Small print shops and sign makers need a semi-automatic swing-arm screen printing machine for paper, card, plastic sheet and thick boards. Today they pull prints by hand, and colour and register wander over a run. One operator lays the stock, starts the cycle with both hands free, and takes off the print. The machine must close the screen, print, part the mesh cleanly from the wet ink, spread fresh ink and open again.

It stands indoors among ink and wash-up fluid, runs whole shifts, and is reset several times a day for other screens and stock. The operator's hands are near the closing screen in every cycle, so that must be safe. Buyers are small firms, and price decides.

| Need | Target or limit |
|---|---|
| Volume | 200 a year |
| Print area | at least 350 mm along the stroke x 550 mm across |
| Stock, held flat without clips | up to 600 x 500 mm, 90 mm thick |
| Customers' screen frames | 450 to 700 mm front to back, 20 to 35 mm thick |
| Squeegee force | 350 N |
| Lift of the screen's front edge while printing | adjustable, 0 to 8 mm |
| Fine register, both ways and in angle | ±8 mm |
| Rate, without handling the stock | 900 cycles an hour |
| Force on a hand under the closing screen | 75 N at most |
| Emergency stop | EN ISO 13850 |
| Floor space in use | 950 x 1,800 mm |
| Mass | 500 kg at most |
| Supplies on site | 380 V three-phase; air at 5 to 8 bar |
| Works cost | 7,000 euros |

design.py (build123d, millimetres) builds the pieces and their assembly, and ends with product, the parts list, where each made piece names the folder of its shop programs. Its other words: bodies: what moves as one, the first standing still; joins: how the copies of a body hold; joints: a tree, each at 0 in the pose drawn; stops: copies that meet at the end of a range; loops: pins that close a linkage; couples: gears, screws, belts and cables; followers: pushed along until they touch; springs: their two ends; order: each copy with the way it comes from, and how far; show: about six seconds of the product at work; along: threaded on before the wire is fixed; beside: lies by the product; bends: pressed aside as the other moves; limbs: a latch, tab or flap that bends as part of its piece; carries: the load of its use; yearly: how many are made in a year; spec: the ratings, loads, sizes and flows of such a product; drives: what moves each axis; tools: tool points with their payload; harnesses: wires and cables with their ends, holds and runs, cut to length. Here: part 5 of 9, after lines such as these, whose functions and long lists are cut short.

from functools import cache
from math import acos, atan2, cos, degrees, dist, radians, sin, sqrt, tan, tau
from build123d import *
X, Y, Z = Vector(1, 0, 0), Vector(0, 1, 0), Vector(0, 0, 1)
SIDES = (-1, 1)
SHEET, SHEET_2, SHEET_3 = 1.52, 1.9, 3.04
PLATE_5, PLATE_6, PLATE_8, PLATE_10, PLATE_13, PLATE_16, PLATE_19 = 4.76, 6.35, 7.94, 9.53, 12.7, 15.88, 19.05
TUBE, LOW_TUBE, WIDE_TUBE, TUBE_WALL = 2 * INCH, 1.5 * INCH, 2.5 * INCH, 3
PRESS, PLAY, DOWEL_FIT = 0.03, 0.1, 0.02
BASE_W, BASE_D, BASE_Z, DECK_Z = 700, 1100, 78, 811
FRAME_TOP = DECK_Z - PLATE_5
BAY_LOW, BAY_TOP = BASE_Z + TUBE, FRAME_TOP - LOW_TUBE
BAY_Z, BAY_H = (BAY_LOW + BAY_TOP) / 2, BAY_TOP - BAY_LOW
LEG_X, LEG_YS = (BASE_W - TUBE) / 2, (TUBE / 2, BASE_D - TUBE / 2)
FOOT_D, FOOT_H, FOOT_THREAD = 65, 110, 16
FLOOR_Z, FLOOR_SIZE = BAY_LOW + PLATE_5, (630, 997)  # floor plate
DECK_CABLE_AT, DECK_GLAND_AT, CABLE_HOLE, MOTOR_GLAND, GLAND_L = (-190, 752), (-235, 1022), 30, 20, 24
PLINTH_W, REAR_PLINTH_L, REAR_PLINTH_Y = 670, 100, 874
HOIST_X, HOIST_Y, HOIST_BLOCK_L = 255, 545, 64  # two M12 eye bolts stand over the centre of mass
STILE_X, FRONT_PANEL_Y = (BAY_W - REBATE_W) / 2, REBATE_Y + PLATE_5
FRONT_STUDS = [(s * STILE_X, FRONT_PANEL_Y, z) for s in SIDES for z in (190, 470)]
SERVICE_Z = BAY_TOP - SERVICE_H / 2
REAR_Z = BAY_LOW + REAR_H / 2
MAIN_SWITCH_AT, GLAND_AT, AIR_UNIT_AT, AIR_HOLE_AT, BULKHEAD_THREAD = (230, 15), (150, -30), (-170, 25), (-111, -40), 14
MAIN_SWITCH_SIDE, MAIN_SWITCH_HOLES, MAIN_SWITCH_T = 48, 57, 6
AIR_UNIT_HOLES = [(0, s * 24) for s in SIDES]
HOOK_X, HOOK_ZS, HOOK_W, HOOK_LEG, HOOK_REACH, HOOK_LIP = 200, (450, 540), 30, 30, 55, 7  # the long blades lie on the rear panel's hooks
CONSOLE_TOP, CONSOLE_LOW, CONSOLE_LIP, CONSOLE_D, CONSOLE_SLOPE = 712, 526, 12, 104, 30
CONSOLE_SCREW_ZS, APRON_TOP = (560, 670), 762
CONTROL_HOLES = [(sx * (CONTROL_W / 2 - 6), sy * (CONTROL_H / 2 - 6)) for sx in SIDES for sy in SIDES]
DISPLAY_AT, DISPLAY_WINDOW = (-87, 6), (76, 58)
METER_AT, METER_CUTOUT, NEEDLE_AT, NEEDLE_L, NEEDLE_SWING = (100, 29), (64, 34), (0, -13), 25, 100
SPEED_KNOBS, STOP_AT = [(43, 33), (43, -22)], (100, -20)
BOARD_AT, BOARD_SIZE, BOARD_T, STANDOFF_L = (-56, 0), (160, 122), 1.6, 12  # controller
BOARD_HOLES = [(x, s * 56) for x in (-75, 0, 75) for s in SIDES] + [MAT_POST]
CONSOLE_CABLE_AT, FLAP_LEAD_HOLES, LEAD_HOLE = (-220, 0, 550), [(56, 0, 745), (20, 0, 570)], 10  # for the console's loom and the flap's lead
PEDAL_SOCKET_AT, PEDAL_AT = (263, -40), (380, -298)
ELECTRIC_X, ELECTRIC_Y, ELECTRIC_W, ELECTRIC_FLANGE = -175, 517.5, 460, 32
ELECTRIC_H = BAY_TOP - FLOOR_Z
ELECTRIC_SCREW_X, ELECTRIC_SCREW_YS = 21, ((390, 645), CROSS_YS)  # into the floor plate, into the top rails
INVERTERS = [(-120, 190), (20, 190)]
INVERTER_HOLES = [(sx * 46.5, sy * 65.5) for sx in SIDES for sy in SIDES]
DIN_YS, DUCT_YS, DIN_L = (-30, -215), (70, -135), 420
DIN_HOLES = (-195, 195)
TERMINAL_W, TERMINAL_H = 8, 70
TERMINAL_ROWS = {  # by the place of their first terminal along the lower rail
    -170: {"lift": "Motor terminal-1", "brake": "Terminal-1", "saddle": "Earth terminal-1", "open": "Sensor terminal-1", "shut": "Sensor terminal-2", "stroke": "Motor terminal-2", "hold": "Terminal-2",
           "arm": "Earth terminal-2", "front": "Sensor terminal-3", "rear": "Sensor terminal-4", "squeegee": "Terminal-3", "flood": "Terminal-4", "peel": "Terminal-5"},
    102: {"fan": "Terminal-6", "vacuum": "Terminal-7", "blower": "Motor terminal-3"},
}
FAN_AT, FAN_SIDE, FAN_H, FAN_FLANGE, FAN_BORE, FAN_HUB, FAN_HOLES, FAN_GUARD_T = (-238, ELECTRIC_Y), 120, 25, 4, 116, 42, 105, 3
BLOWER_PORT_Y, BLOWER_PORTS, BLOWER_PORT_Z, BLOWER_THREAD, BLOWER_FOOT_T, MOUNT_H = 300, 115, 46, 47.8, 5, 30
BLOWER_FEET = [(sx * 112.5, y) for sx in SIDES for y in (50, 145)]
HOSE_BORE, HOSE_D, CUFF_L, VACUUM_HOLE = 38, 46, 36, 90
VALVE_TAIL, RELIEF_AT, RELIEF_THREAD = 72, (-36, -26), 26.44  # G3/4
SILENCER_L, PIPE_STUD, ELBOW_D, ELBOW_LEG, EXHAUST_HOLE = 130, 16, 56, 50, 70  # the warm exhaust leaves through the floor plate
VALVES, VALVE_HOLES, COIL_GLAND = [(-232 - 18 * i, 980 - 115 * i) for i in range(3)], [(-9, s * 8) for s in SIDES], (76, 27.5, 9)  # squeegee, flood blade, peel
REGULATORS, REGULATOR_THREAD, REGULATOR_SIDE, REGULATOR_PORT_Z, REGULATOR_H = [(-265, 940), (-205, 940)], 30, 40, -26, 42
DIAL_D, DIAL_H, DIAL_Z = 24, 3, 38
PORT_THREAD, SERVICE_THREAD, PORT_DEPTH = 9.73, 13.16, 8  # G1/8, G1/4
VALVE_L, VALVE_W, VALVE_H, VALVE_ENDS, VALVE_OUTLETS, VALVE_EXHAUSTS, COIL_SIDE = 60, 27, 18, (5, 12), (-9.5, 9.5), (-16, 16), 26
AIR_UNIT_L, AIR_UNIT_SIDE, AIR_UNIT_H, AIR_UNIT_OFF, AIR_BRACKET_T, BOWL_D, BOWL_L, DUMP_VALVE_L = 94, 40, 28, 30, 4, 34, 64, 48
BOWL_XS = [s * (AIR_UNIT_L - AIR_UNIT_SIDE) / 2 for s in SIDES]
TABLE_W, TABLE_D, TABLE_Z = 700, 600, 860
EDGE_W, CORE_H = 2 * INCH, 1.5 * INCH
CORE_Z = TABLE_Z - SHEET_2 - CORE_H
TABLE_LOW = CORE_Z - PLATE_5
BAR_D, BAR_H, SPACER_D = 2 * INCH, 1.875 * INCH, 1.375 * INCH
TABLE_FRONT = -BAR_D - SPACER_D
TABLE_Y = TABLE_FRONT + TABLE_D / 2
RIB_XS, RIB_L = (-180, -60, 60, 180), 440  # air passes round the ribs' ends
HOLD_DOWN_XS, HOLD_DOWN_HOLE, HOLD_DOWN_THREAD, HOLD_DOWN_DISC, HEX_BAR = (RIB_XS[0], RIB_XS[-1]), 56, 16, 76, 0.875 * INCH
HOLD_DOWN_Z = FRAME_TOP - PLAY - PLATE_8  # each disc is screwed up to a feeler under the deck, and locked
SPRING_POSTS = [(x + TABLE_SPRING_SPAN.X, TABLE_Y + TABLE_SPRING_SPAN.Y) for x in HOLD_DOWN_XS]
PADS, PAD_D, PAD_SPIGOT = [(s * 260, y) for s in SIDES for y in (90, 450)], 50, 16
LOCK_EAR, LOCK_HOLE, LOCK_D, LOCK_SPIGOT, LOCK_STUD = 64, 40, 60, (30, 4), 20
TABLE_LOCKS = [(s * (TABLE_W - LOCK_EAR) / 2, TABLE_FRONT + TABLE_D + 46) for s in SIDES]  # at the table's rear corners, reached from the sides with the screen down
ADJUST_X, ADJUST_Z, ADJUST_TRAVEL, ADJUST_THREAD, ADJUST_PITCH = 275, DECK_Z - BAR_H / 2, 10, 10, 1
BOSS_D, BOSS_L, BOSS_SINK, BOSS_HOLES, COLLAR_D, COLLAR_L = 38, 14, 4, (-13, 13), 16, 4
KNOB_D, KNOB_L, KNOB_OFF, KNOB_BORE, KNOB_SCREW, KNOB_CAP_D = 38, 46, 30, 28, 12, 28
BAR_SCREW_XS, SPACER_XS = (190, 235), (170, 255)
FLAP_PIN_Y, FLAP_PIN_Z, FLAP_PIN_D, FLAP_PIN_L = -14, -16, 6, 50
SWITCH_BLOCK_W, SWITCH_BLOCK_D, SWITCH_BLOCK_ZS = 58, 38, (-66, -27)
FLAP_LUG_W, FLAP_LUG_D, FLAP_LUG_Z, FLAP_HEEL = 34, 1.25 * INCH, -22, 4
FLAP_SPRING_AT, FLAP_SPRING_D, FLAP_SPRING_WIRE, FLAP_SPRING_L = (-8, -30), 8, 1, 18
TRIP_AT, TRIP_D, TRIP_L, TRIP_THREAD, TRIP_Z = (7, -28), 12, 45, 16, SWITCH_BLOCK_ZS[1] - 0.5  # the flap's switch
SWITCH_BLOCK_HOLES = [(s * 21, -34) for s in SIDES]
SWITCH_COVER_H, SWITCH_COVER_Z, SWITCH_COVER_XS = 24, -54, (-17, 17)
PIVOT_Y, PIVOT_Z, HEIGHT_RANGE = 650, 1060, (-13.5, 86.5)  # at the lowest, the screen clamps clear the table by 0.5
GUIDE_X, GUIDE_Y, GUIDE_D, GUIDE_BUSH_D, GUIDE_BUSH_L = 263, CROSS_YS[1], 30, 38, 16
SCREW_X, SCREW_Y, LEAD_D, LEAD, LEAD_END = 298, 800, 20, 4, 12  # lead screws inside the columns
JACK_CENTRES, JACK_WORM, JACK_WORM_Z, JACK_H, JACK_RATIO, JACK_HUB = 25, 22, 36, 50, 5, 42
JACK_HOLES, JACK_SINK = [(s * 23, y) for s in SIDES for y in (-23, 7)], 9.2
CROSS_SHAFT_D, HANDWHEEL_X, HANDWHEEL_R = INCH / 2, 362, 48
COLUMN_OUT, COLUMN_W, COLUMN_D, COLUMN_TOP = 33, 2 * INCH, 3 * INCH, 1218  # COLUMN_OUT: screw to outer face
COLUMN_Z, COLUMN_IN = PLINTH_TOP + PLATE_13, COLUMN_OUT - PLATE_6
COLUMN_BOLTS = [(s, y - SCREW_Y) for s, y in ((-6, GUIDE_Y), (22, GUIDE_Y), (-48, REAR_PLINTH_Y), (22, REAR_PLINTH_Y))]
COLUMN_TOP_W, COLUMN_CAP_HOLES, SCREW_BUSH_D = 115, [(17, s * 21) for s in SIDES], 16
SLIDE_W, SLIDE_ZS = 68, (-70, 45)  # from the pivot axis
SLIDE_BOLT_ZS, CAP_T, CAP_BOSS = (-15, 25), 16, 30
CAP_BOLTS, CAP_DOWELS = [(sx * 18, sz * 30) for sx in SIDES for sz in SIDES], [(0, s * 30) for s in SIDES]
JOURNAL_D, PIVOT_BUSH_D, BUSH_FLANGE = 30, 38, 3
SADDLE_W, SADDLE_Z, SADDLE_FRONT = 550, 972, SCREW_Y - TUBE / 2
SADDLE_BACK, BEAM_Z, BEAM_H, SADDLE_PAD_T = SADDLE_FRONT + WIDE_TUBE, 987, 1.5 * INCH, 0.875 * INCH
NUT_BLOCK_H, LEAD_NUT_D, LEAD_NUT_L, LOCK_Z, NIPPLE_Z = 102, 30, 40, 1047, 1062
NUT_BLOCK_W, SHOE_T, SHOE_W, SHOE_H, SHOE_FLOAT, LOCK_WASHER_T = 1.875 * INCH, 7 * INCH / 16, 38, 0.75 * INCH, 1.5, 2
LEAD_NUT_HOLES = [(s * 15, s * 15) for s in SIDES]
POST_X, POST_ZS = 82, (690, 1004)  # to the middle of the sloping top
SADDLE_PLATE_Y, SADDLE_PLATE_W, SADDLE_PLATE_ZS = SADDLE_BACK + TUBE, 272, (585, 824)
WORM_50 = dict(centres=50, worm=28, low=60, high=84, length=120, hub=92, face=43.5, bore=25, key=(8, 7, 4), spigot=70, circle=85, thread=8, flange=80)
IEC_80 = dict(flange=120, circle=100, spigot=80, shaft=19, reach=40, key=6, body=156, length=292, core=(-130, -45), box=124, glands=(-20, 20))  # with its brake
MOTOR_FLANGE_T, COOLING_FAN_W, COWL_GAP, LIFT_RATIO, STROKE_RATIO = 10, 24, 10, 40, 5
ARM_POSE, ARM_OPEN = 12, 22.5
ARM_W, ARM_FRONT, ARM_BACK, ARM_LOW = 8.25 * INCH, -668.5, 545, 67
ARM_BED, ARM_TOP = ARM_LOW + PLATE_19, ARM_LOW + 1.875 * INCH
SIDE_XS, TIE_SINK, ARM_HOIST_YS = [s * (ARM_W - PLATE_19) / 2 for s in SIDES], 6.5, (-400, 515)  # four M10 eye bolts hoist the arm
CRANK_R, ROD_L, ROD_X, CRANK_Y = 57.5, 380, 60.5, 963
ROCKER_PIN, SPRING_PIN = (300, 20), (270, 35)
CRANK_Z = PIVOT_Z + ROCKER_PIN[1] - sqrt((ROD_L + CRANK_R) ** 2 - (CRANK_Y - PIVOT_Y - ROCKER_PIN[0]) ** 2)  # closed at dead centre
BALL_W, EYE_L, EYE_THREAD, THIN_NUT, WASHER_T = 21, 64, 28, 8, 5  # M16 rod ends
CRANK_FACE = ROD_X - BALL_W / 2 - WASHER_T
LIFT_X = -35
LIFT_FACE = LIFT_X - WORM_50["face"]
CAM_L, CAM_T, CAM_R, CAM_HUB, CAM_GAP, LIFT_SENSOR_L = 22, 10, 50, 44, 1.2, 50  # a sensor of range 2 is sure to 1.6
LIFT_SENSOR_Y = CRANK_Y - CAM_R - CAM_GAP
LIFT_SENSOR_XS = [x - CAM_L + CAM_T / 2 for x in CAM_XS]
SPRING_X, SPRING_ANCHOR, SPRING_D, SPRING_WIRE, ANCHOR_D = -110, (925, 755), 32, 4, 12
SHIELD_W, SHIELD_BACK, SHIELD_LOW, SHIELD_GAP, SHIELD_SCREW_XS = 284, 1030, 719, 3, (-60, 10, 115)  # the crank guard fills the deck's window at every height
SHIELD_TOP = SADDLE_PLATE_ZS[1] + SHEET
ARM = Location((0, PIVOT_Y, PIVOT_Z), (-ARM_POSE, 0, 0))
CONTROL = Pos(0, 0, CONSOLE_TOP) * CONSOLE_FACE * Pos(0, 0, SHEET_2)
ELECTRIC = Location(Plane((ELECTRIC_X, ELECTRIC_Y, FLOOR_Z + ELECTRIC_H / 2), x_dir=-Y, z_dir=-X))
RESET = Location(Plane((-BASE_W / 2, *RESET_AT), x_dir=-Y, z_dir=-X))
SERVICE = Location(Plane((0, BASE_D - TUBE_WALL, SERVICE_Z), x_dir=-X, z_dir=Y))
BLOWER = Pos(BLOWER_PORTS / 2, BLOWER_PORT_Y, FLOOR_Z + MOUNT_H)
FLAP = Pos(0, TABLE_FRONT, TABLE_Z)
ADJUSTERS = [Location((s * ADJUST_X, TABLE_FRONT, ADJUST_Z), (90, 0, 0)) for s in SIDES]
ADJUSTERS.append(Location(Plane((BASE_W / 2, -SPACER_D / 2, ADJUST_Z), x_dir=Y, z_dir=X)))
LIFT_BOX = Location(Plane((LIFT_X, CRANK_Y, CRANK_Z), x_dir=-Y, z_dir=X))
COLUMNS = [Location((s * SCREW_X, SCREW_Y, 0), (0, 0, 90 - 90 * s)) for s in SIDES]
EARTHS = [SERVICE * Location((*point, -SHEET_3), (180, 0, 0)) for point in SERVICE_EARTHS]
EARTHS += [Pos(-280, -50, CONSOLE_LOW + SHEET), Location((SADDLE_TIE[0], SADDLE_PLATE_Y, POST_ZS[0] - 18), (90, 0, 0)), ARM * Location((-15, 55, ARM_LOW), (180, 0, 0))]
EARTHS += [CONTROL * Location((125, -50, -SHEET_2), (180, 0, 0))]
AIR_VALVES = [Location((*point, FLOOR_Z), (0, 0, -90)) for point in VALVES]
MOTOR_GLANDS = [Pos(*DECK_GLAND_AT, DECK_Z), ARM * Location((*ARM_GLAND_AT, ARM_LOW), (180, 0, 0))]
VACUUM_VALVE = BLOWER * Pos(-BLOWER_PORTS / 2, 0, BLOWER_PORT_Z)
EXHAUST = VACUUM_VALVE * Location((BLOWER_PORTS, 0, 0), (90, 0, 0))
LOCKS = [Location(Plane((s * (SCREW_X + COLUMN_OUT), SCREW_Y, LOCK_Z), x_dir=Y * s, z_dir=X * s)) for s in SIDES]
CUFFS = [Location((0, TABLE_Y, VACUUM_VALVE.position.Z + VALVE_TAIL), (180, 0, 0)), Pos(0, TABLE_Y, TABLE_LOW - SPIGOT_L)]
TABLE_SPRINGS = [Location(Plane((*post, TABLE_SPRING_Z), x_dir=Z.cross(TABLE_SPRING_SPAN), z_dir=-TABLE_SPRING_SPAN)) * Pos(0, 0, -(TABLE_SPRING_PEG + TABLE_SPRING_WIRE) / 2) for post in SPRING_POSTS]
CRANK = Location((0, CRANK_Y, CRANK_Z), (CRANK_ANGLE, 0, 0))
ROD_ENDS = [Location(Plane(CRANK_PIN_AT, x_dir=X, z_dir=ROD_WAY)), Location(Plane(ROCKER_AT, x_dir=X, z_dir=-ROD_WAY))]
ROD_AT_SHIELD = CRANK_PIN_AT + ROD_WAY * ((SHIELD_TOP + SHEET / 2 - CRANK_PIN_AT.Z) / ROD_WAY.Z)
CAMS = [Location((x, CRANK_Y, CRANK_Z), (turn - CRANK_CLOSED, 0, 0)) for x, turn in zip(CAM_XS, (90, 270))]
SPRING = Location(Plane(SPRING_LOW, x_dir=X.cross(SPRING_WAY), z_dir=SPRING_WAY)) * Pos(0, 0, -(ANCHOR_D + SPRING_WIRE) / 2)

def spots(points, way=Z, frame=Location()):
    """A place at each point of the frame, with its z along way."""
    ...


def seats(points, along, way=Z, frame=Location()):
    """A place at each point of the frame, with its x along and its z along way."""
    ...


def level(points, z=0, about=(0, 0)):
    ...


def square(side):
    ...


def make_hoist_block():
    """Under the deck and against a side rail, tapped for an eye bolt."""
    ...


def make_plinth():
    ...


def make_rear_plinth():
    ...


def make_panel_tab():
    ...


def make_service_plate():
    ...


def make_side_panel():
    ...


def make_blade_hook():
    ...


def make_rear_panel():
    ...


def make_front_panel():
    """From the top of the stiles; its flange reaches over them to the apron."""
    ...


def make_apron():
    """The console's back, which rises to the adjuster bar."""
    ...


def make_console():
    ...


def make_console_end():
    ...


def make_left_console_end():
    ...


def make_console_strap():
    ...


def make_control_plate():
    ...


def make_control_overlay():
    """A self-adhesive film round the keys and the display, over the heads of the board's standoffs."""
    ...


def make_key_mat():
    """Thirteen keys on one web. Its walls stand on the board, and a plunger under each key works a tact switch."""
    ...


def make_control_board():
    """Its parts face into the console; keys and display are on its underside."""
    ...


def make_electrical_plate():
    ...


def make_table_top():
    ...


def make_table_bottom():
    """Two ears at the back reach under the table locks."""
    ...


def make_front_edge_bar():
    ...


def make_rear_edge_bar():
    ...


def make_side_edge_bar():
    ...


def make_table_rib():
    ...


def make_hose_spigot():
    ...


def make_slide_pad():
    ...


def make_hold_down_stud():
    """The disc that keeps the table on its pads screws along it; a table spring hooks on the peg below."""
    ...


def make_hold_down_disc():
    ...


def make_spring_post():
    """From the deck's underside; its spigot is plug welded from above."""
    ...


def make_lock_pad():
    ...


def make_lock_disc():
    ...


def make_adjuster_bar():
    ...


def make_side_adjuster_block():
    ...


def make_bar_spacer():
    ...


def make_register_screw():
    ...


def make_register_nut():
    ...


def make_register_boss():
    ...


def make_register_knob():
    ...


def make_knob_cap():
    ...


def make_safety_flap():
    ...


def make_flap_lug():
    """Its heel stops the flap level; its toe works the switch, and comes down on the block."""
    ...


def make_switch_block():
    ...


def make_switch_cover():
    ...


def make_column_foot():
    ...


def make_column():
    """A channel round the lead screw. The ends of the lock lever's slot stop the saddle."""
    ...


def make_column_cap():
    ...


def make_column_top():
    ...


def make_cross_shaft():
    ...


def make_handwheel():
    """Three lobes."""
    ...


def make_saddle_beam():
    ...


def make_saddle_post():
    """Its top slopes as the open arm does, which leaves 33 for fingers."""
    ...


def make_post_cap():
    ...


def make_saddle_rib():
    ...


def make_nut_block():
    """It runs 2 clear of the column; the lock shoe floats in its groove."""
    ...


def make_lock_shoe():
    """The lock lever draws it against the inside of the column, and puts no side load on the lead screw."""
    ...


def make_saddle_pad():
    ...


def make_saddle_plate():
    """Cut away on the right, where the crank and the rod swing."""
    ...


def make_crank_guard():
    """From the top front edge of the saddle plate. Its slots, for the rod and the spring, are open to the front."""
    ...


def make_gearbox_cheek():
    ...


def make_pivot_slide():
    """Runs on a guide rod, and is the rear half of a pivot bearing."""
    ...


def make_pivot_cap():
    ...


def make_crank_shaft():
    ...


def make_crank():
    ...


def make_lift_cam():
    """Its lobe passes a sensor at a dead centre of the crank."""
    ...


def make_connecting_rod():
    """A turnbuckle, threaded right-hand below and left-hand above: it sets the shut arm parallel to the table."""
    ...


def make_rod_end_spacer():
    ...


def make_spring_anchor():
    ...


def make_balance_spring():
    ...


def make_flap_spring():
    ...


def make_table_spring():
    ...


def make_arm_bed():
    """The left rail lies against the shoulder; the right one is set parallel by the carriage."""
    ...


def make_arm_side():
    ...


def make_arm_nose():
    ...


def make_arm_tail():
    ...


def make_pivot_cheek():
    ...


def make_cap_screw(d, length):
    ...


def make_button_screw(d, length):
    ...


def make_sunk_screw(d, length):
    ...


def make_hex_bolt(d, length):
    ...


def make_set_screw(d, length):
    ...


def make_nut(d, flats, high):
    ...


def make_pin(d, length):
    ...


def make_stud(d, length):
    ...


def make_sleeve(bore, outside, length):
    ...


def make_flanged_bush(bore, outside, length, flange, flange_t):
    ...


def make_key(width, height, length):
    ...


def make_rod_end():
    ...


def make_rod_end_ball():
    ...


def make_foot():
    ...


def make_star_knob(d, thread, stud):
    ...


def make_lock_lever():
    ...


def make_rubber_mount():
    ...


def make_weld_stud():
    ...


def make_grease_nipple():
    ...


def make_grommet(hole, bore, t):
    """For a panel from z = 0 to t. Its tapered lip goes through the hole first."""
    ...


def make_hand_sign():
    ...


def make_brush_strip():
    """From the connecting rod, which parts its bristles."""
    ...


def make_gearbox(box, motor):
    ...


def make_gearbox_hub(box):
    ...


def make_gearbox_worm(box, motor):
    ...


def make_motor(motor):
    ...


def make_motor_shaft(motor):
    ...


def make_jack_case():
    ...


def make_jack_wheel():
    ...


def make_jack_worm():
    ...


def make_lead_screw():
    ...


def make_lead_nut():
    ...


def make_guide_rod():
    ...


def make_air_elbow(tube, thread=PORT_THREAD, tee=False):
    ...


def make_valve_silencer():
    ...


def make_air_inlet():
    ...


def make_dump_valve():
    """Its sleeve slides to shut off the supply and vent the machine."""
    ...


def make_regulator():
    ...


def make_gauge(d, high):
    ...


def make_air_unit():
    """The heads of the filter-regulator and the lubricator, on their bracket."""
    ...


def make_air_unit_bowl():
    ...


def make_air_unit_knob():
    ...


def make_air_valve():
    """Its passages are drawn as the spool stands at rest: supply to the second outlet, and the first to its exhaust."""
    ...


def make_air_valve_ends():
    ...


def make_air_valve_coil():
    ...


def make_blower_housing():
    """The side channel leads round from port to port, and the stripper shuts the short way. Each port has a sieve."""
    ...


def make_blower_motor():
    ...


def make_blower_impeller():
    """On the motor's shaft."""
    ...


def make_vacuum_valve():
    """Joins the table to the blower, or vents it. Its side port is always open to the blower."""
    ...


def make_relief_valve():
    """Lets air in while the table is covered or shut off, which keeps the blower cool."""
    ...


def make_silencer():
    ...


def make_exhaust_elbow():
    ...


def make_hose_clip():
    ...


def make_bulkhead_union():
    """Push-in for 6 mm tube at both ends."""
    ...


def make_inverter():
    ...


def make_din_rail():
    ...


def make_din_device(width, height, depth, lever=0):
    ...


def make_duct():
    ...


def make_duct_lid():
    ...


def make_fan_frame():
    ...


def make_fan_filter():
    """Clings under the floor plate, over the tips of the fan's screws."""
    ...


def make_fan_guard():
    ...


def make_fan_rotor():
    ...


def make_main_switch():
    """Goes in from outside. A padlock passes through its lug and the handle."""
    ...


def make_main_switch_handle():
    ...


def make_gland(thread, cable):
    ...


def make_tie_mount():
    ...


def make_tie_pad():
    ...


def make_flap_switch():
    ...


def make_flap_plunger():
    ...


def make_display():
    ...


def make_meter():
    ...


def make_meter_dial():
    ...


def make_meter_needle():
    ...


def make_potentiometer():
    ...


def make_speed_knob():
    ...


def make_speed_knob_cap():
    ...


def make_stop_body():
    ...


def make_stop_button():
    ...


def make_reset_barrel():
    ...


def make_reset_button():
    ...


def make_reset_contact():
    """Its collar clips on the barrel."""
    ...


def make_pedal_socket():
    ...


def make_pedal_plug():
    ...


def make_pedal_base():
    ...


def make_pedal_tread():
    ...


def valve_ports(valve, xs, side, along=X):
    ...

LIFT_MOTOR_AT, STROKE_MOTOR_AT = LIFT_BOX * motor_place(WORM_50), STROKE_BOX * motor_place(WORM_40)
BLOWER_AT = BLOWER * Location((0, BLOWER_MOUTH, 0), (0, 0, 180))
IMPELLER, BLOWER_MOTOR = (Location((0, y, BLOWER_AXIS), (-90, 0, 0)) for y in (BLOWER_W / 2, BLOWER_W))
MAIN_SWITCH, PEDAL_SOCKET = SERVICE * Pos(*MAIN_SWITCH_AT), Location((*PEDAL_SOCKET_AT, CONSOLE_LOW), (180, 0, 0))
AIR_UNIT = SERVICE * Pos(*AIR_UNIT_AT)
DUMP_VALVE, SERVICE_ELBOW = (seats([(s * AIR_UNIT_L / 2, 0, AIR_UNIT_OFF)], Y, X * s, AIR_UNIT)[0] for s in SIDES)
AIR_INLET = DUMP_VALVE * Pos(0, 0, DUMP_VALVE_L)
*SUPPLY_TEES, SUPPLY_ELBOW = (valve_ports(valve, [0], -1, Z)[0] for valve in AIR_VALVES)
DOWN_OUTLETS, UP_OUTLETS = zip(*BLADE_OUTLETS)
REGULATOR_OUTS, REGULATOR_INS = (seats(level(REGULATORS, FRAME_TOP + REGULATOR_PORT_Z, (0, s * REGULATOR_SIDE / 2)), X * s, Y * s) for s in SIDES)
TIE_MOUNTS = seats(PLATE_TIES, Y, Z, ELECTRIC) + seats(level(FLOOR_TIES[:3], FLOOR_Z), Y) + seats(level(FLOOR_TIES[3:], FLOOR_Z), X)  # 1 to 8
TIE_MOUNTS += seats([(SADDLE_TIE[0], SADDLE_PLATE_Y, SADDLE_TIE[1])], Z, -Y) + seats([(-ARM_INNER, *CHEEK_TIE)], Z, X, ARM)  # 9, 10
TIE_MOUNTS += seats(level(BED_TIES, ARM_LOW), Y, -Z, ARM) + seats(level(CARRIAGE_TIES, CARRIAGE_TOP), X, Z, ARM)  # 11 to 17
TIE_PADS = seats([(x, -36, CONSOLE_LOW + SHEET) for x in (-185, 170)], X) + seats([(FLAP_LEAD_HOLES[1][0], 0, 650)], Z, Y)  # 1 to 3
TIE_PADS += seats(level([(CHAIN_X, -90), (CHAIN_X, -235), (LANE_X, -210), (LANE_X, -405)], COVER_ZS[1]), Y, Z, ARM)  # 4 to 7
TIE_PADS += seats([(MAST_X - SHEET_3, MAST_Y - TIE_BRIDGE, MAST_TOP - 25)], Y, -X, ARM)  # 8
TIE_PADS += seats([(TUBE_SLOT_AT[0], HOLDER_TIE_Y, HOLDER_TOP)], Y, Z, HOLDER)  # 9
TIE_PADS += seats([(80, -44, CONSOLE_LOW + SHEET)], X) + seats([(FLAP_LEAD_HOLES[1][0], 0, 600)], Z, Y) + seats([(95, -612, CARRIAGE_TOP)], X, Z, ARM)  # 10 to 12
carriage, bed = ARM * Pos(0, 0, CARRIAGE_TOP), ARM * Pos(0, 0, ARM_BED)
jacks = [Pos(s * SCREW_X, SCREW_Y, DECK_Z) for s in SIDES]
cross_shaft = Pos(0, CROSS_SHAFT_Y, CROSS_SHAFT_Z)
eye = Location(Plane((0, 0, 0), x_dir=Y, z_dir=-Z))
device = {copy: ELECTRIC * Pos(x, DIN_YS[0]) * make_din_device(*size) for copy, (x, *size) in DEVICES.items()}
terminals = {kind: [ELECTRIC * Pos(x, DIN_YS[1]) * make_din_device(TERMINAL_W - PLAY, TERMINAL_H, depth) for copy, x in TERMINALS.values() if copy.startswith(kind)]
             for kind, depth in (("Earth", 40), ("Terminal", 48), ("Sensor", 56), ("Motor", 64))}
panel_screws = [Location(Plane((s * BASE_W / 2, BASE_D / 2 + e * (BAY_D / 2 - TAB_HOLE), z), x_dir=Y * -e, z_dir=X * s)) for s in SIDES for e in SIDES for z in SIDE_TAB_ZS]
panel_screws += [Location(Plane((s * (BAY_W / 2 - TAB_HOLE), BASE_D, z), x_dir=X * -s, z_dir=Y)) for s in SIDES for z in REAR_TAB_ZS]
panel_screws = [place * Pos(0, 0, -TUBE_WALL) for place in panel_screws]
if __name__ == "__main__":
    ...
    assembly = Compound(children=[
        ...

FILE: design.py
        *[Location((s * HOIST_X, HOIST_Y, FRAME_TOP), (0, 0, 90 - 90 * s)) * make_hoist_block() for s in SIDES],  # Hoist block
        Pos(0, GUIDE_Y, DECK_Z) * make_plinth(),  # Plinth-1
        *[Location((s * (PLINTH_W - REAR_PLINTH_L) / 2, REAR_PLINTH_Y, DECK_Z), (0, 0, 90 - 90 * s)) * make_rear_plinth() for s in SIDES],  # Rear plinth
        *[place * Pos(0, 0, -SHEET - SHEET_3 / 2) * make_panel_tab() for place in panel_screws],  # Panel tab
        SERVICE * make_service_plate(),  # Service plate-1
        *[Pos(s * LEG_X, y, 0) * make_foot() for y in LEG_YS for s in SIDES],  # Foot
        *[Pos(s * LEG_X, y, BASE_Z - PLATE_10 - THIN_NUT) * make_nut(FOOT_THREAD, 24, THIN_NUT) for y in LEG_YS for s in SIDES],  # Foot nut
        *[place * make_weld_stud() for place in EARTHS],  # Earth stud
        *[place * Pos(0, 0, 1) * make_sleeve(6.4, 12, 1.6) for place in EARTHS],  # Earth washer
        *[place * Pos(0, 0, 2.6) * make_nut(6, 10, 5.2) for place in EARTHS],  # Earth nut
        Pos(*DECK_CABLE_AT, FRAME_TOP) * make_grommet(CABLE_HOLE, 24, PLATE_5),  # Deck grommet-1
        *[place * make_gland(MOTOR_GLAND, 12) for place in MOTOR_GLANDS],  # Motor gland
        Pos(*DECK_GLAND_AT, FRAME_TOP - 5) * make_nut(MOTOR_GLAND, 26, 5),  # Motor gland nut-1
        *[place * make_tie_mount() for place in TIE_MOUNTS],  # Tie mount
        *[place * Pos(0, 0, 1.6) * make_button_screw(4, 6) for place in TIE_MOUNTS],  # Tie mount screw
        *[place * make_tie_pad() for place in TIE_PADS],  # Tie pad
        Location(CONSOLE_CABLE_AT, (90, 0, 0)) * make_grommet(CABLE_HOLE, 24, SHEET_2),  # Apron grommet-1
        *[Location(hole, (90, 0, 0)) * make_grommet(LEAD_HOLE, 7, SHEET_2) for hole in FLAP_LEAD_HOLES],  # Lead grommet

        *[Location(Plane((s * (BASE_W / 2 - TUBE_WALL), BASE_D / 2, BAY_Z), x_dir=Y * s, z_dir=X * s)) * make_side_panel() for s in SIDES],  # Side panel
        SERVICE * Pos(0, REAR_Z - SERVICE_Z, 0) * make_rear_panel(),  # Rear panel-1
        *[Pos(s * HOOK_X, BASE_D - TUBE_WALL, z) * make_blade_hook() for z in HOOK_ZS for s in SIDES],  # Blade hook
        *[place * make_button_screw(5, 10) for place in panel_screws],  # Panel screw
        Pos(0, FRONT_PANEL_Y, CONSOLE_LOW) * make_front_panel(),  # Front panel-1
        *[place * Pos(0, 0, SHEET) * make_sleeve(6.4, 12, 1.6) for place in spots(FRONT_STUDS, Y)],  # Panel washer
        *[place * Pos(0, 0, SHEET + 1.6) * make_nut(6, 10, 5.2) for place in spots(FRONT_STUDS, Y)],  # Panel nut

        Pos(0, 0, CONSOLE_TOP) * make_apron(),  # Apron-1
        Pos(0, 0, CONSOLE_TOP) * make_console(),  # Console-1
        Pos((BASE_W - SHEET) / 2, 0, CONSOLE_TOP) * make_console_end(),  # Console end-1
        Pos((SHEET - BASE_W) / 2, 0, CONSOLE_TOP) * make_left_console_end(),  # Left console end-1
        *[Pos(s * LEG_X, -SHEET_2, CONSOLE_TOP) * make_console_strap() for s in SIDES],  # Console strap
        *[place * make_cap_screw(6, 12) for place in spots([(s * LEG_X, TUBE_WALL, z) for s in SIDES for z in CONSOLE_SCREW_ZS], Y)],  # Console screw
        *[place * make_flanged_bush(4, 5.4, 0.9, 7.9, 2) for place in spots(level(CONTROL_HOLES, -SHEET_2 - SHEET), -Z, CONTROL)],  # Console nut
        CONTROL * make_control_plate(),  # Control plate-1
        CONTROL * make_control_overlay(),  # Control overlay-1
        *[place * make_button_screw(4, 8) for place in spots(CONTROL_HOLES, Z, CONTROL)],  # Control plate screw
        CONTROL * Pos(0, 0, -SHEET_2) * make_key_mat(),  # Key mat-1
        *[place * make_sleeve(3, 4.2, STANDOFF_L) for place in spots(level(BOARD_HOLES, 0, BOARD_AT), -Z, CONTROL)],  # Board standoff
        CONTROL * Location((*BOARD_AT, -STANDOFF_L), (0, 180, 0)) * make_control_board(),  # Control board-1
        *[place * make_button_screw(3, 8) for place in spots(level(BOARD_HOLES, -STANDOFF_L - BOARD_T, BOARD_AT), -Z, CONTROL)],  # Board screw
        CONTROL * Pos(*DISPLAY_AT) * make_display(),  # Display-1
        CONTROL * Pos(*METER_AT) * make_meter(),  # Meter-1
        CONTROL * Pos(*METER_AT) * make_meter_dial(),  # Meter dial-1
        CONTROL * Pos(*METER_AT) * Location((*NEEDLE_AT, 4), (0, 0, NEEDLE_SWING / 2)) * make_meter_needle(),  # Meter needle-1
        *[place * make_potentiometer() for place in spots(level(SPEED_KNOBS, -SHEET_2), Z, CONTROL)],  # Potentiometer
        *[place * make_pin(6, 20) for place in spots(level(SPEED_KNOBS, -SHEET_2 - 5), Z, CONTROL)],  # Potentiometer shaft
        *[place * make_nut(7, 10, 2) for place in spots(SPEED_KNOBS, Z, CONTROL)],  # Potentiometer nut
        *[place * make_speed_knob() for place in spots(level(SPEED_KNOBS, 3 - SHEET_2), Z, CONTROL)],  # Speed knob
        *[place * make_speed_knob_cap() for place in spots(level(SPEED_KNOBS, 3 - SHEET_2), Z, CONTROL)],  # Speed knob cap
        CONTROL * Pos(*STOP_AT) * make_stop_body(),  # Emergency stop-1
        CONTROL * Pos(*STOP_AT) * make_stop_button(),  # Emergency stop button-1
        CONTROL * Pos(*STOP_AT, -SHEET_2 - 6) * make_nut(22, 27, 6),  # Switch nut-1
        RESET * make_reset_barrel(),  # Reset switch-1
        RESET * make_reset_button(),  # Reset button-1
        RESET * Pos(0, 0, -SHEET - 5) * make_sleeve(22, 28, 5),  # Reset nut-1
        RESET * make_reset_contact(),  # Reset contact-1
        PEDAL_SOCKET * make_pedal_socket(),  # Pedal socket-1
        PEDAL_SOCKET * Pos(0, 0, -SHEET - 3) * make_nut(16, 19, 3),  # Socket nut-1
        PEDAL_SOCKET * make_pedal_plug(),  # Pedal plug-1
        Pos(*PEDAL_AT) * make_pedal_base(),  # Pedal base-1
        Pos(*PEDAL_AT) * make_pedal_tread(),  # Pedal tread-1

        ELECTRIC * make_electrical_plate(),  # Electrical plate-1
        *[place * make_cap_screw(6, 10) for s, ys in zip(SIDES, ELECTRIC_SCREW_YS) for place in spots([(ELECTRIC_Y - y, s * (ELECTRIC_H / 2 - SHEET_2), -ELECTRIC_SCREW_X) for y in ys], Y * -s, ELECTRIC)],  # Electrical plate screw
        *[ELECTRIC * Pos(*point) * make_inverter() for point in INVERTERS],  # Inverter
        *[place * make_button_screw(4, 10) for point in INVERTERS for place in spots(level(INVERTER_HOLES, 4, point), Z, ELECTRIC)],  # Inverter screw
        *[ELECTRIC * Pos(0, y) * make_din_rail() for y in DIN_YS],  # DIN rail
        *[ELECTRIC * Pos(0, y) * make_duct() for y in DUCT_YS],  # Wire duct
        *[ELECTRIC * Pos(0, y) * make_duct_lid() for y in DUCT_YS],  # Duct lid
        *[ELECTRIC * Pos(x, y, z) * make_button_screw(4, 8) for ys, z in ((DIN_YS, 1), (DUCT_YS, 1.5)) for y in ys for x in DIN_HOLES],  # DIN rail screw
        device["Breaker-1"],  # Breaker-1
        device["Motor protector-1"],  # Motor protector-1
        *[device[f"Contactor-{i}"] for i in (1, 2)],  # Contactor
        device["Brake relay-1"],  # Brake relay-1
        device["Stroke brake relay-1"],  # Stroke brake relay-1
        device["Safety relay-1"],  # Safety relay-1
        device["Power supply-1"],  # Power supply-1
        *terminals["Terminal"],  # Terminal
        *terminals["Sensor"],  # Sensor terminal
        *terminals["Motor"],  # Motor terminal
        *terminals["Earth"],  # Earth terminal
        *[ELECTRIC * Pos(first + i * TERMINAL_W, DIN_YS[1]) * make_din_device(TERMINAL_W, 44, 28) for first, row in TERMINAL_ROWS.items() for i in (-1, len(row))],  # Rail end stop
        Pos(*FAN_AT, FLOOR_Z) * make_fan_frame(),  # Fan-1
        Pos(*FAN_AT, FLOOR_Z) * make_fan_rotor(),  # Fan rotor-1
        Pos(*FAN_AT, FLOOR_Z + FAN_H) * make_fan_guard(),  # Fan guard-1
        *[place * make_cap_screw(4, 35) for place in spots(level(square(FAN_HOLES), FLOOR_Z + FAN_H + FAN_GUARD_T, FAN_AT))],  # Fan screw
        Pos(*FAN_AT, BAY_LOW) * make_fan_filter(),  # Fan filter-1
        MAIN_SWITCH * make_main_switch(),  # Main switch-1
        MAIN_SWITCH * make_main_switch_handle(),  # Main switch handle-1
        *[place * make_button_screw(4, 10) for place in spots(level(square(MAIN_SWITCH_HOLES), MAIN_SWITCH_T), Z, MAIN_SWITCH)],  # Main switch screw
        SERVICE * Pos(*GLAND_AT) * make_gland(20, 9),  # Mains gland-1
        SERVICE * Pos(*GLAND_AT, -SHEET_3 - 5) * make_nut(20, 26, 5),  # Gland nut-1
        AIR_UNIT * make_air_unit(),  # Air service unit-1
        *[place * make_air_unit_bowl() for place in spots([(x, -AIR_UNIT_H / 2, AIR_UNIT_OFF) for x in BOWL_XS], -Y, AIR_UNIT)],  # Air unit bowl
        AIR_UNIT * Location((BOWL_XS[0], AIR_UNIT_H / 2, AIR_UNIT_OFF), (-90, 0, 0)) * make_air_unit_knob(),  # Air unit knob-1
        AIR_UNIT * Pos(BOWL_XS[0], 0, AIR_UNIT_OFF + AIR_UNIT_SIDE / 2) * make_gauge(40, 22),  # Air unit gauge-1
        *[place * make_button_screw(5, 10) for place in spots(level(AIR_UNIT_HOLES, AIR_BRACKET_T), Z, AIR_UNIT)],  # Air unit screw
        SERVICE * Pos(*AIR_HOLE_AT) * make_bulkhead_union(),  # Bulkhead union-1
        SERVICE * Pos(*AIR_HOLE_AT, -SHEET_3 - 3) * make_nut(BULKHEAD_THREAD, 17, 3),  # Bulkhead nut-1
        AIR_INLET * make_air_inlet(),  # Air inlet-1
        DUMP_VALVE * make_dump_valve(),  # Dump valve-1
        SERVICE_ELBOW * make_air_elbow(6, SERVICE_THREAD),  # Service elbow-1
        *[place * make_air_valve() for place in AIR_VALVES],  # Air valve
        *[place * make_air_valve_ends() for place in AIR_VALVES],  # Air valve ends
        *[place * make_air_valve_coil() for place in AIR_VALVES],  # Air valve coil
        *[place * make_cap_screw(3, 25) for point in VALVES for place in spots(level(VALVE_HOLES, FLOOR_Z + VALVE_H, point))],  # Valve screw
        *[place * make_valve_silencer() for valve in AIR_VALVES for place in valve_ports(valve, VALVE_EXHAUSTS, -1)],  # Valve silencer
        *[place * make_air_elbow(6, tee=True) for place in SUPPLY_TEES],  # Supply tee
        *[place * make_air_elbow(6) for place in (SUPPLY_ELBOW, *DOWN_OUTLETS, *REGULATOR_OUTS, *REGULATOR_INS, *UP_OUTLETS)],  # Valve elbow
        *[Pos(*point, FRAME_TOP) * make_regulator() for point in REGULATORS],  # Regulator
        *[Pos(*point, FRAME_TOP + DIAL_Z) * make_gauge(DIAL_D, DIAL_H) for point in REGULATORS],  # Regulator gauge
        *[Pos(*point, DECK_Z) * make_nut(REGULATOR_THREAD, 36, 6) for point in REGULATORS],  # Regulator nut

        *[place * make_rubber_mount() for place in spots(level(BLOWER_FEET, -MOUNT_H), Z, BLOWER)],  # Blower mount
        BLOWER_AT * make_blower_housing(),  # Blower-1
        BLOWER_AT * BLOWER_MOTOR * make_blower_motor(),  # Blower motor-1
        BLOWER_AT * BLOWER_MOTOR * make_blower_impeller(),  # Blower impeller-1
        *[place * make_cap_screw(10, 16) for place in spots(level(BLOWER_FEET, BLOWER_FOOT_T), Z, BLOWER)],  # Blower screw
        VACUUM_VALVE * make_vacuum_valve(),  # Vacuum valve-1
        VACUUM_VALVE * Location((*RELIEF_AT, 0), (0, -90, 0)) * make_relief_valve(),  # Relief valve-1
        EXHAUST * make_silencer(),  # Blower silencer-1
        EXHAUST * Pos(0, 0, SILENCER_L) * make_exhaust_elbow(),  # Exhaust elbow-1
        *[place * make_sleeve(HOSE_BORE, HOSE_D, CUFF_L) for place in CUFFS],  # Hose cuff
        *[place * Pos(0, 0, CUFF_L / 2) * make_hose_clip() for place in CUFFS],  # Hose clip

        *[place * make_slide_pad() for place in spots(level(PADS, DECK_Z))],  # Slide pad
        Pos(0, TABLE_FRONT, ADJUST_Z) * make_adjuster_bar(),  # Adjuster bar-1
        Pos(BASE_W / 2, -SPACER_D / 2, ADJUST_Z) * make_side_adjuster_block(),  # Side adjuster block-1
        Location((-sum(SPACER_XS) / 2, -SPACER_D / 2, ADJUST_Z), (0, 0, 180)) * make_bar_spacer(),  # Bar spacer-1
        *[place * make_cap_screw(8, 100) for place in spots([(s * x, TUBE, ADJUST_Z) for s in SIDES for x in BAR_SCREW_XS], Y)],  # Adjuster bar screw
        *[place * make_register_screw() for place in ADJUSTERS],  # Register screw
        *[place * Pos(0, 0, -BAR_D / 2) * make_register_nut() for place in ADJUSTERS],  # Register nut
        *[place * make_register_boss() for place in ADJUSTERS[:2]],  # Register boss
        ADJUSTERS[2] * make_register_boss(),  # Side register boss-1
        *[place * Pos(0, y, BOSS_L - BOSS_SINK) * make_cap_screw(4, 16) for place in ADJUSTERS for y in BOSS_HOLES],  # Boss screw
        *[place * Pos(0, 0, KNOB_OFF) * make_register_knob() for place in ADJUSTERS],  # Register knob
        *[place * Pos(0, 0, KNOB_OFF + KNOB_L) * make_knob_cap() for place in ADJUSTERS],  # Knob cap
        *[place * Location((0, -ADJUST_THREAD / 2 - 11, KNOB_OFF + KNOB_SCREW), (90, 0, 0)) * make_set_screw(6, 12) for place in ADJUSTERS],  # Knob set screw
        Pos(0, TABLE_Y, TABLE_LOW) * make_table_bottom(),  # Table bottom-1
        Pos(0, TABLE_FRONT + EDGE_W / 2, CORE_Z) * make_front_edge_bar(),  # Front edge bar-1
        Pos(0, TABLE_FRONT + TABLE_D - EDGE_W / 2, CORE_Z) * make_rear_edge_bar(),  # Rear edge bar-1
        *[Pos(s * (TABLE_W - EDGE_W) / 2, TABLE_Y, CORE_Z) * make_side_edge_bar() for s in SIDES],  # Side edge bar
        *[Pos(x, TABLE_Y, CORE_Z) * make_table_rib() for x in RIB_XS],  # Table rib
        Pos(0, TABLE_Y, TABLE_Z - SHEET_2) * make_table_top(),  # Table top-1
        Pos(0, TABLE_Y, TABLE_LOW) * make_hose_spigot(),  # Hose spigot-1
        *[Pos(x, TABLE_Y, TABLE_LOW) * make_hold_down_stud() for x in HOLD_DOWN_XS],  # Hold down stud
        *[Pos(x, TABLE_Y, HOLD_DOWN_Z) * make_hold_down_disc() for x in HOLD_DOWN_XS],  # Hold down disc
        *[Pos(x, TABLE_Y, HOLD_DOWN_Z - THIN_NUT) * make_nut(HOLD_DOWN_THREAD, 24, THIN_NUT) for x in HOLD_DOWN_XS],  # Hold down nut
        *[Pos(*point, FRAME_TOP) * make_spring_post() for point in SPRING_POSTS],  # Spring post
        *[Pos(*point, DECK_Z) * make_lock_pad() for point in TABLE_LOCKS],  # Lock pad
        *[Pos(*point, CORE_Z) * make_lock_disc() for point in TABLE_LOCKS],  # Lock disc
        *[Pos(*point, CORE_Z + PLATE_8) * make_star_knob(50, 8, LOCK_STUD) for point in TABLE_LOCKS],  # Table lock
        *[place * make_table_spring() for place in TABLE_SPRINGS],  # Table spring
        FLAP * make_switch_block(),  # Switch block-1
        *[place * make_cap_screw(5, 40) for place in spots([(x, 8 - SWITCH_BLOCK_D, z) for x, z in SWITCH_BLOCK_HOLES], -Y, FLAP)],  # Switch block screw
        FLAP * Pos(0, -SWITCH_BLOCK_D, SWITCH_COVER_Z) * make_switch_cover(),  # Switch cover-1
        *[place * make_button_screw(3, 8) for place in spots([(x, -SWITCH_BLOCK_D - SHEET, SWITCH_COVER_Z) for x in SWITCH_COVER_XS], -Y, FLAP)],  # Switch cover screw
        FLAP * make_safety_flap(),  # Safety flap-1
        FLAP * make_flap_lug(),  # Flap lug-1
        FLAP * Location((-FLAP_PIN_L / 2, FLAP_PIN_Y, FLAP_PIN_Z), (0, 90, 0)) * make_pin(FLAP_PIN_D, FLAP_PIN_L),  # Flap pin-1
        FLAP * Pos(*FLAP_SPRING_AT, FLAP_LUG_Z - FLAP_SPRING_L) * make_flap_spring(),  # Flap spring-1
        FLAP * Pos(*TRIP_AT, TRIP_Z) * make_flap_switch(),  # Flap switch-1
        FLAP * Pos(*TRIP_AT, FLAP_LUG_Z) * make_flap_plunger(),  # Flap plunger-1
        FLAP * Pos(*TRIP_AT, SWITCH_BLOCK_ZS[0] - 4) * make_nut(TRIP_D, 17, 4),  # Flap switch nut-1

        *[place * make_jack_case() for place in jacks],  # Height gearbox
        *[place * make_jack_wheel() for place in jacks],  # Height gearbox wheel
        *[cross_shaft * Pos(s * SCREW_X, 0, 0) * make_jack_worm() for s in SIDES],  # Height gearbox worm
        *[place * make_cap_screw(5, 45) for jack in jacks for place in spots(level(JACK_HOLES, JACK_H - JACK_SINK), Z, jack)],  # Height gearbox screw
        cross_shaft * make_cross_shaft(),  # Cross shaft-1
        *[cross_shaft * Pos(s * SCREW_X + JACK_HUB - 6, 0, 11) * make_set_screw(6, 6) for s in SIDES],  # Worm set screw
        *[cross_shaft * Location((s * HANDWHEEL_X, 0, 0), (0, 0, 90 - 90 * s)) * make_handwheel() for s in SIDES],  # Handwheel
        *[cross_shaft * Pos(s * (HANDWHEEL_X + 8), 0, 15) * make_set_screw(6, 10) for s in SIDES],  # Handwheel set screw
        *[Location((s * SCREW_X, SCREW_Y, COLUMN_Z - PLATE_13 / 2), (0, 90 - 90 * s, 0)) * make_column_foot() for s in SIDES],  # Column foot
        *[place * Location((COLUMN_OUT, 0, COLUMN_Z), (0, 0, 90)) * make_column() for place in COLUMNS],  # Column
        *[place * Pos(0, 0, COLUMN_TOP) * make_column_cap() for place in COLUMNS],  # Column cap
        *[Pos(s * (SCREW_X + x), SCREW_Y + y, COLUMN_Z) * make_cap_screw(8, 30) for s in SIDES for x, y in COLUMN_BOLTS],  # Column bolt
        *[Location((s * SCREW_X, SCREW_Y, COLUMN_TOP + PLATE_8 / 2), (0, 90 - 90 * s, 0)) * make_column_top() for s in SIDES],  # Column top
        *[place * Pos(0, 0, COLUMN_TOP + PLATE_8) * make_flanged_bush(LEAD_END + 0.06, SCREW_BUSH_D + PRESS, 7.9, 22, 2) for place in COLUMNS],  # Screw bush
        *[place * make_button_screw(6, 20) for column in COLUMNS for place in spots(level(COLUMN_CAP_HOLES, COLUMN_TOP + PLATE_8), Z, column)],  # Column top screw
        *[Pos(s * GUIDE_X, GUIDE_Y, COLUMN_TOP) * make_guide_rod() for s in SIDES],  # Guide rod
        *[Pos(s * GUIDE_X, GUIDE_Y, COLUMN_TOP + PLATE_8) * make_cap_screw(8, 20) for s in SIDES],  # Guide rod screw

        *[place * Pos(0, 0, JACK_H) * make_lead_screw() for place in jacks],  # Lead screw
        *[place * Pos(0, 0, SADDLE_Z) * make_lead_nut() for place in COLUMNS],  # Lead nut
        *[place * make_cap_screw(5, 20) for column in COLUMNS for place in spots(level(LEAD_NUT_HOLES, SADDLE_Z - 8), -Z, column)],  # Lead nut screw
        *[place * Pos(COLUMN_IN, 0, LOCK_Z) * make_lock_shoe() for place in COLUMNS],  # Lock shoe
        *[place * make_sleeve(10.5, 20, LOCK_WASHER_T) for place in LOCKS],  # Lever washer
        *[place * Pos(0, 0, LOCK_WASHER_T) * make_lock_lever() for place in LOCKS],  # Lock lever

        Pos(0, SADDLE_FRONT, BEAM_Z) * make_saddle_beam(),  # Saddle beam-1
        *[place * Pos(0, 0, SADDLE_Z) * make_nut_block() for place in COLUMNS],  # Nut block
        *[place * Location((SADDLE_W / 2 - SCREW_X, 0, NIPPLE_Z), (0, -90, 0)) * make_grease_nipple() for place in COLUMNS],  # Grease nipple
        *[Location((s * GUIDE_X, SADDLE_FRONT - SADDLE_PAD_T / 2, PIVOT_Z), (0, 0, 90 - 90 * s)) * make_saddle_pad() for s in SIDES],  # Saddle pad
        *[Pos(s * POST_X, SADDLE_BACK + TUBE / 2, POST_ZS[0]) * make_saddle_post() for s in SIDES],  # Saddle post
        *[Location((s * POST_X, SADDLE_BACK + TUBE / 2, POST_ZS[1]), (-ARM_OPEN, 0, 0)) * make_post_cap() for s in SIDES],  # Post cap
        *[Location((s * (POST_X - WIDE_TUBE / 2), SADDLE_BACK - PLATE_10 / 2, BEAM_Z), (0, 0, 90 - 90 * s)) * make_saddle_rib() for s in SIDES],  # Saddle rib
        Pos(0, SADDLE_PLATE_Y, CRANK_Z) * make_saddle_plate(),  # Saddle plate-1
        Pos(LIFT_FACE, CRANK_Y, CRANK_Z) * make_gearbox_cheek(),  # Gearbox cheek-1
        *[Pos(s * GUIDE_X, PIVOT_Y, PIVOT_Z) * make_pivot_slide() for s in SIDES],  # Pivot slide
        *[place * make_flanged_bush(GUIDE_D + 0.06, GUIDE_BUSH_D + PRESS, GUIDE_BUSH_L, 46, 4) for e, z in zip(SIDES, SLIDE_ZS) for place in spots([(s * GUIDE_X, GUIDE_Y, PIVOT_Z + z) for s in SIDES], Z * e)],  # Guide bush
        *[place * make_cap_screw(10, 40) for place in spots([(s * GUIDE_X, SADDLE_FRONT, PIVOT_Z + z) for s in SIDES for z in SLIDE_BOLT_ZS], Y)],  # Slide bolt
        *[Pos(s * GUIDE_X, PIVOT_Y, PIVOT_Z) * make_pivot_cap() for s in SIDES],  # Pivot cap
        *[place * make_cap_screw(8, 30) for place in spots([(s * GUIDE_X + x, PIVOT_Y - CAP_T + 4, PIVOT_Z + z) for s in SIDES for x, z in CAP_BOLTS], -Y)],  # Cap bolt
        *[place * make_pin(6, 28) for place in spots([(s * GUIDE_X + x, PIVOT_Y - CAP_T, PIVOT_Z + z) for s in SIDES for x, z in CAP_DOWELS], Y)],  # Cap dowel
        *[place * make_hand_sign() for place in seats([(s * GUIDE_X, PIVOT_Y - CAP_BOSS, PIVOT_Z) for s in SIDES], X, -Y)],  # Hand sign
        *[Location((s * (GUIDE_X + SLIDE_W / 2), PIVOT_Y, PIVOT_Z), (0, 90 * s, 0)) * make_flanged_bush(JOURNAL_D, PIVOT_BUSH_D, 50, 46, BUSH_FLANGE) for s in SIDES],  # Pivot bush

        LIFT_BOX * make_gearbox(WORM_50, IEC_80),  # Lift gearbox-1
        CRANK * Pos(0, -CRANK_Y, -CRANK_Z) * LIFT_BOX * make_gearbox_hub(WORM_50),  # Lift gearbox hub-1
        LIFT_MOTOR_AT * make_gearbox_worm(WORM_50, IEC_80),  # Lift gearbox worm-1
        LIFT_MOTOR_AT * make_motor(IEC_80),  # Lift motor-1
        LIFT_MOTOR_AT * make_motor_shaft(IEC_80),  # Lift motor shaft-1
        *[place * make_hex_bolt(6, 20) for place in spots(level(square(IEC_80["circle"] / sqrt(2)), MOTOR_FLANGE_T), Z, LIFT_MOTOR_AT)],  # Lift motor bolt
        *[place * make_sunk_screw(8, 25) for place in spots(level(square(WORM_50["circle"] / sqrt(2)), -WORM_50["face"] - PLATE_13), -Z, LIFT_BOX)],  # Lift gearbox screw
        CRANK * make_crank_shaft(),  # Crank shaft-1
        CRANK * Pos(CRANK_FACE, 0, 0) * make_crank(),  # Crank-1
        CRANK * Pos(LIFT_X, 0, WORM_50["bore"] / 2 - WORM_50["key"][2]) * make_key(8, 7, 80),  # Crank key-1
        *[place * make_lift_cam() for place in CAMS],  # Lift cam
        *[place * Location((CAM_T / 2 - CAM_L, 0, -WORM_50["bore"] / 2 - 8), (180, 0, 0)) * make_set_screw(6, 8) for place in CAMS],  # Cam set screw
        *[place * make_stud(12, LIFT_SENSOR_L) for place in spots([(x, LIFT_SENSOR_Y, CRANK_Z) for x in LIFT_SENSOR_XS], Y)],  # Lift sensor
        *[place * make_nut(12, 17, 4) for place in spots([(x, SADDLE_PLATE_Y, CRANK_Z) for x in LIFT_SENSOR_XS], -Y)],  # Lift sensor nut
        ROD_ENDS[0] * Rot(0, 0, 30) * make_connecting_rod(),  # Connecting rod-1
        ROD_ENDS[0] * eye * make_rod_end(),  # Rod end-1
        ROD_ENDS[1] * eye * make_rod_end(),  # Left hand rod end-1
        ROD_ENDS[0] * eye * make_rod_end_ball(),  # Rod end ball-1
        ROD_ENDS[1] * eye * make_rod_end_ball(),  # Left hand rod end ball-1
        ROD_ENDS[0] * Pos(0, 0, EYE_L) * make_nut(16, 24, THIN_NUT),  # Rod nut-1
        ROD_ENDS[1] * Pos(0, 0, EYE_L) * make_nut(16, 24, THIN_NUT),  # Left hand rod nut-1
        *[place * Location((-BALL_W / 2, 0, 0), (0, -90, 0)) * make_rod_end_spacer() for place in ROD_ENDS],  # Rod end spacer
        *[place * Location((BALL_W / 2, 0, 0), (0, 90, 0)) * make_cap_screw(16, 45) for place in ROD_ENDS],  # Rod end bolt
        Location((LIFT_FACE - PLATE_13, *SPRING_ANCHOR), (0, -90, 0)) * make_spring_anchor(),  # Spring anchor-1
        ARM * Location((LIFT_FACE - PLATE_13, *SPRING_PIN), (0, -90, 0)) * make_spring_anchor(),  # Spring anchor-2
        SPRING * make_balance_spring(),  # Balance spring-1
        Pos(0, SADDLE_PLATE_Y, SADDLE_PLATE_ZS[1]) * make_crank_guard(),  # Crank guard-1
        *[Pos(x, SADDLE_PLATE_Y + PLATE_13 / 2, SHIELD_TOP) * make_button_screw(5, 10) for x in SHIELD_SCREW_XS],  # Crank guard screw
        *[Location(ROD_AT_SHIELD, (0, 90 - 90 * s, 0)) * make_brush_strip() for s in SIDES],  # Brush strip

        bed * make_arm_bed(),  # Arm bed-1
        *[ARM * Pos(x, 0, ARM_TOP) * make_arm_side() for x in SIDE_XS],  # Arm side
        ARM * Pos(0, ARM_FRONT, 0) * make_arm_nose(),  # Arm nose-1
        ARM * Pos(0, ARM_BACK, 0) * make_arm_tail(),  # Arm tail-1
        *[ARM * Pos(x, 0, 0) * make_pivot_cheek() for x in SIDE_XS],  # Pivot cheek
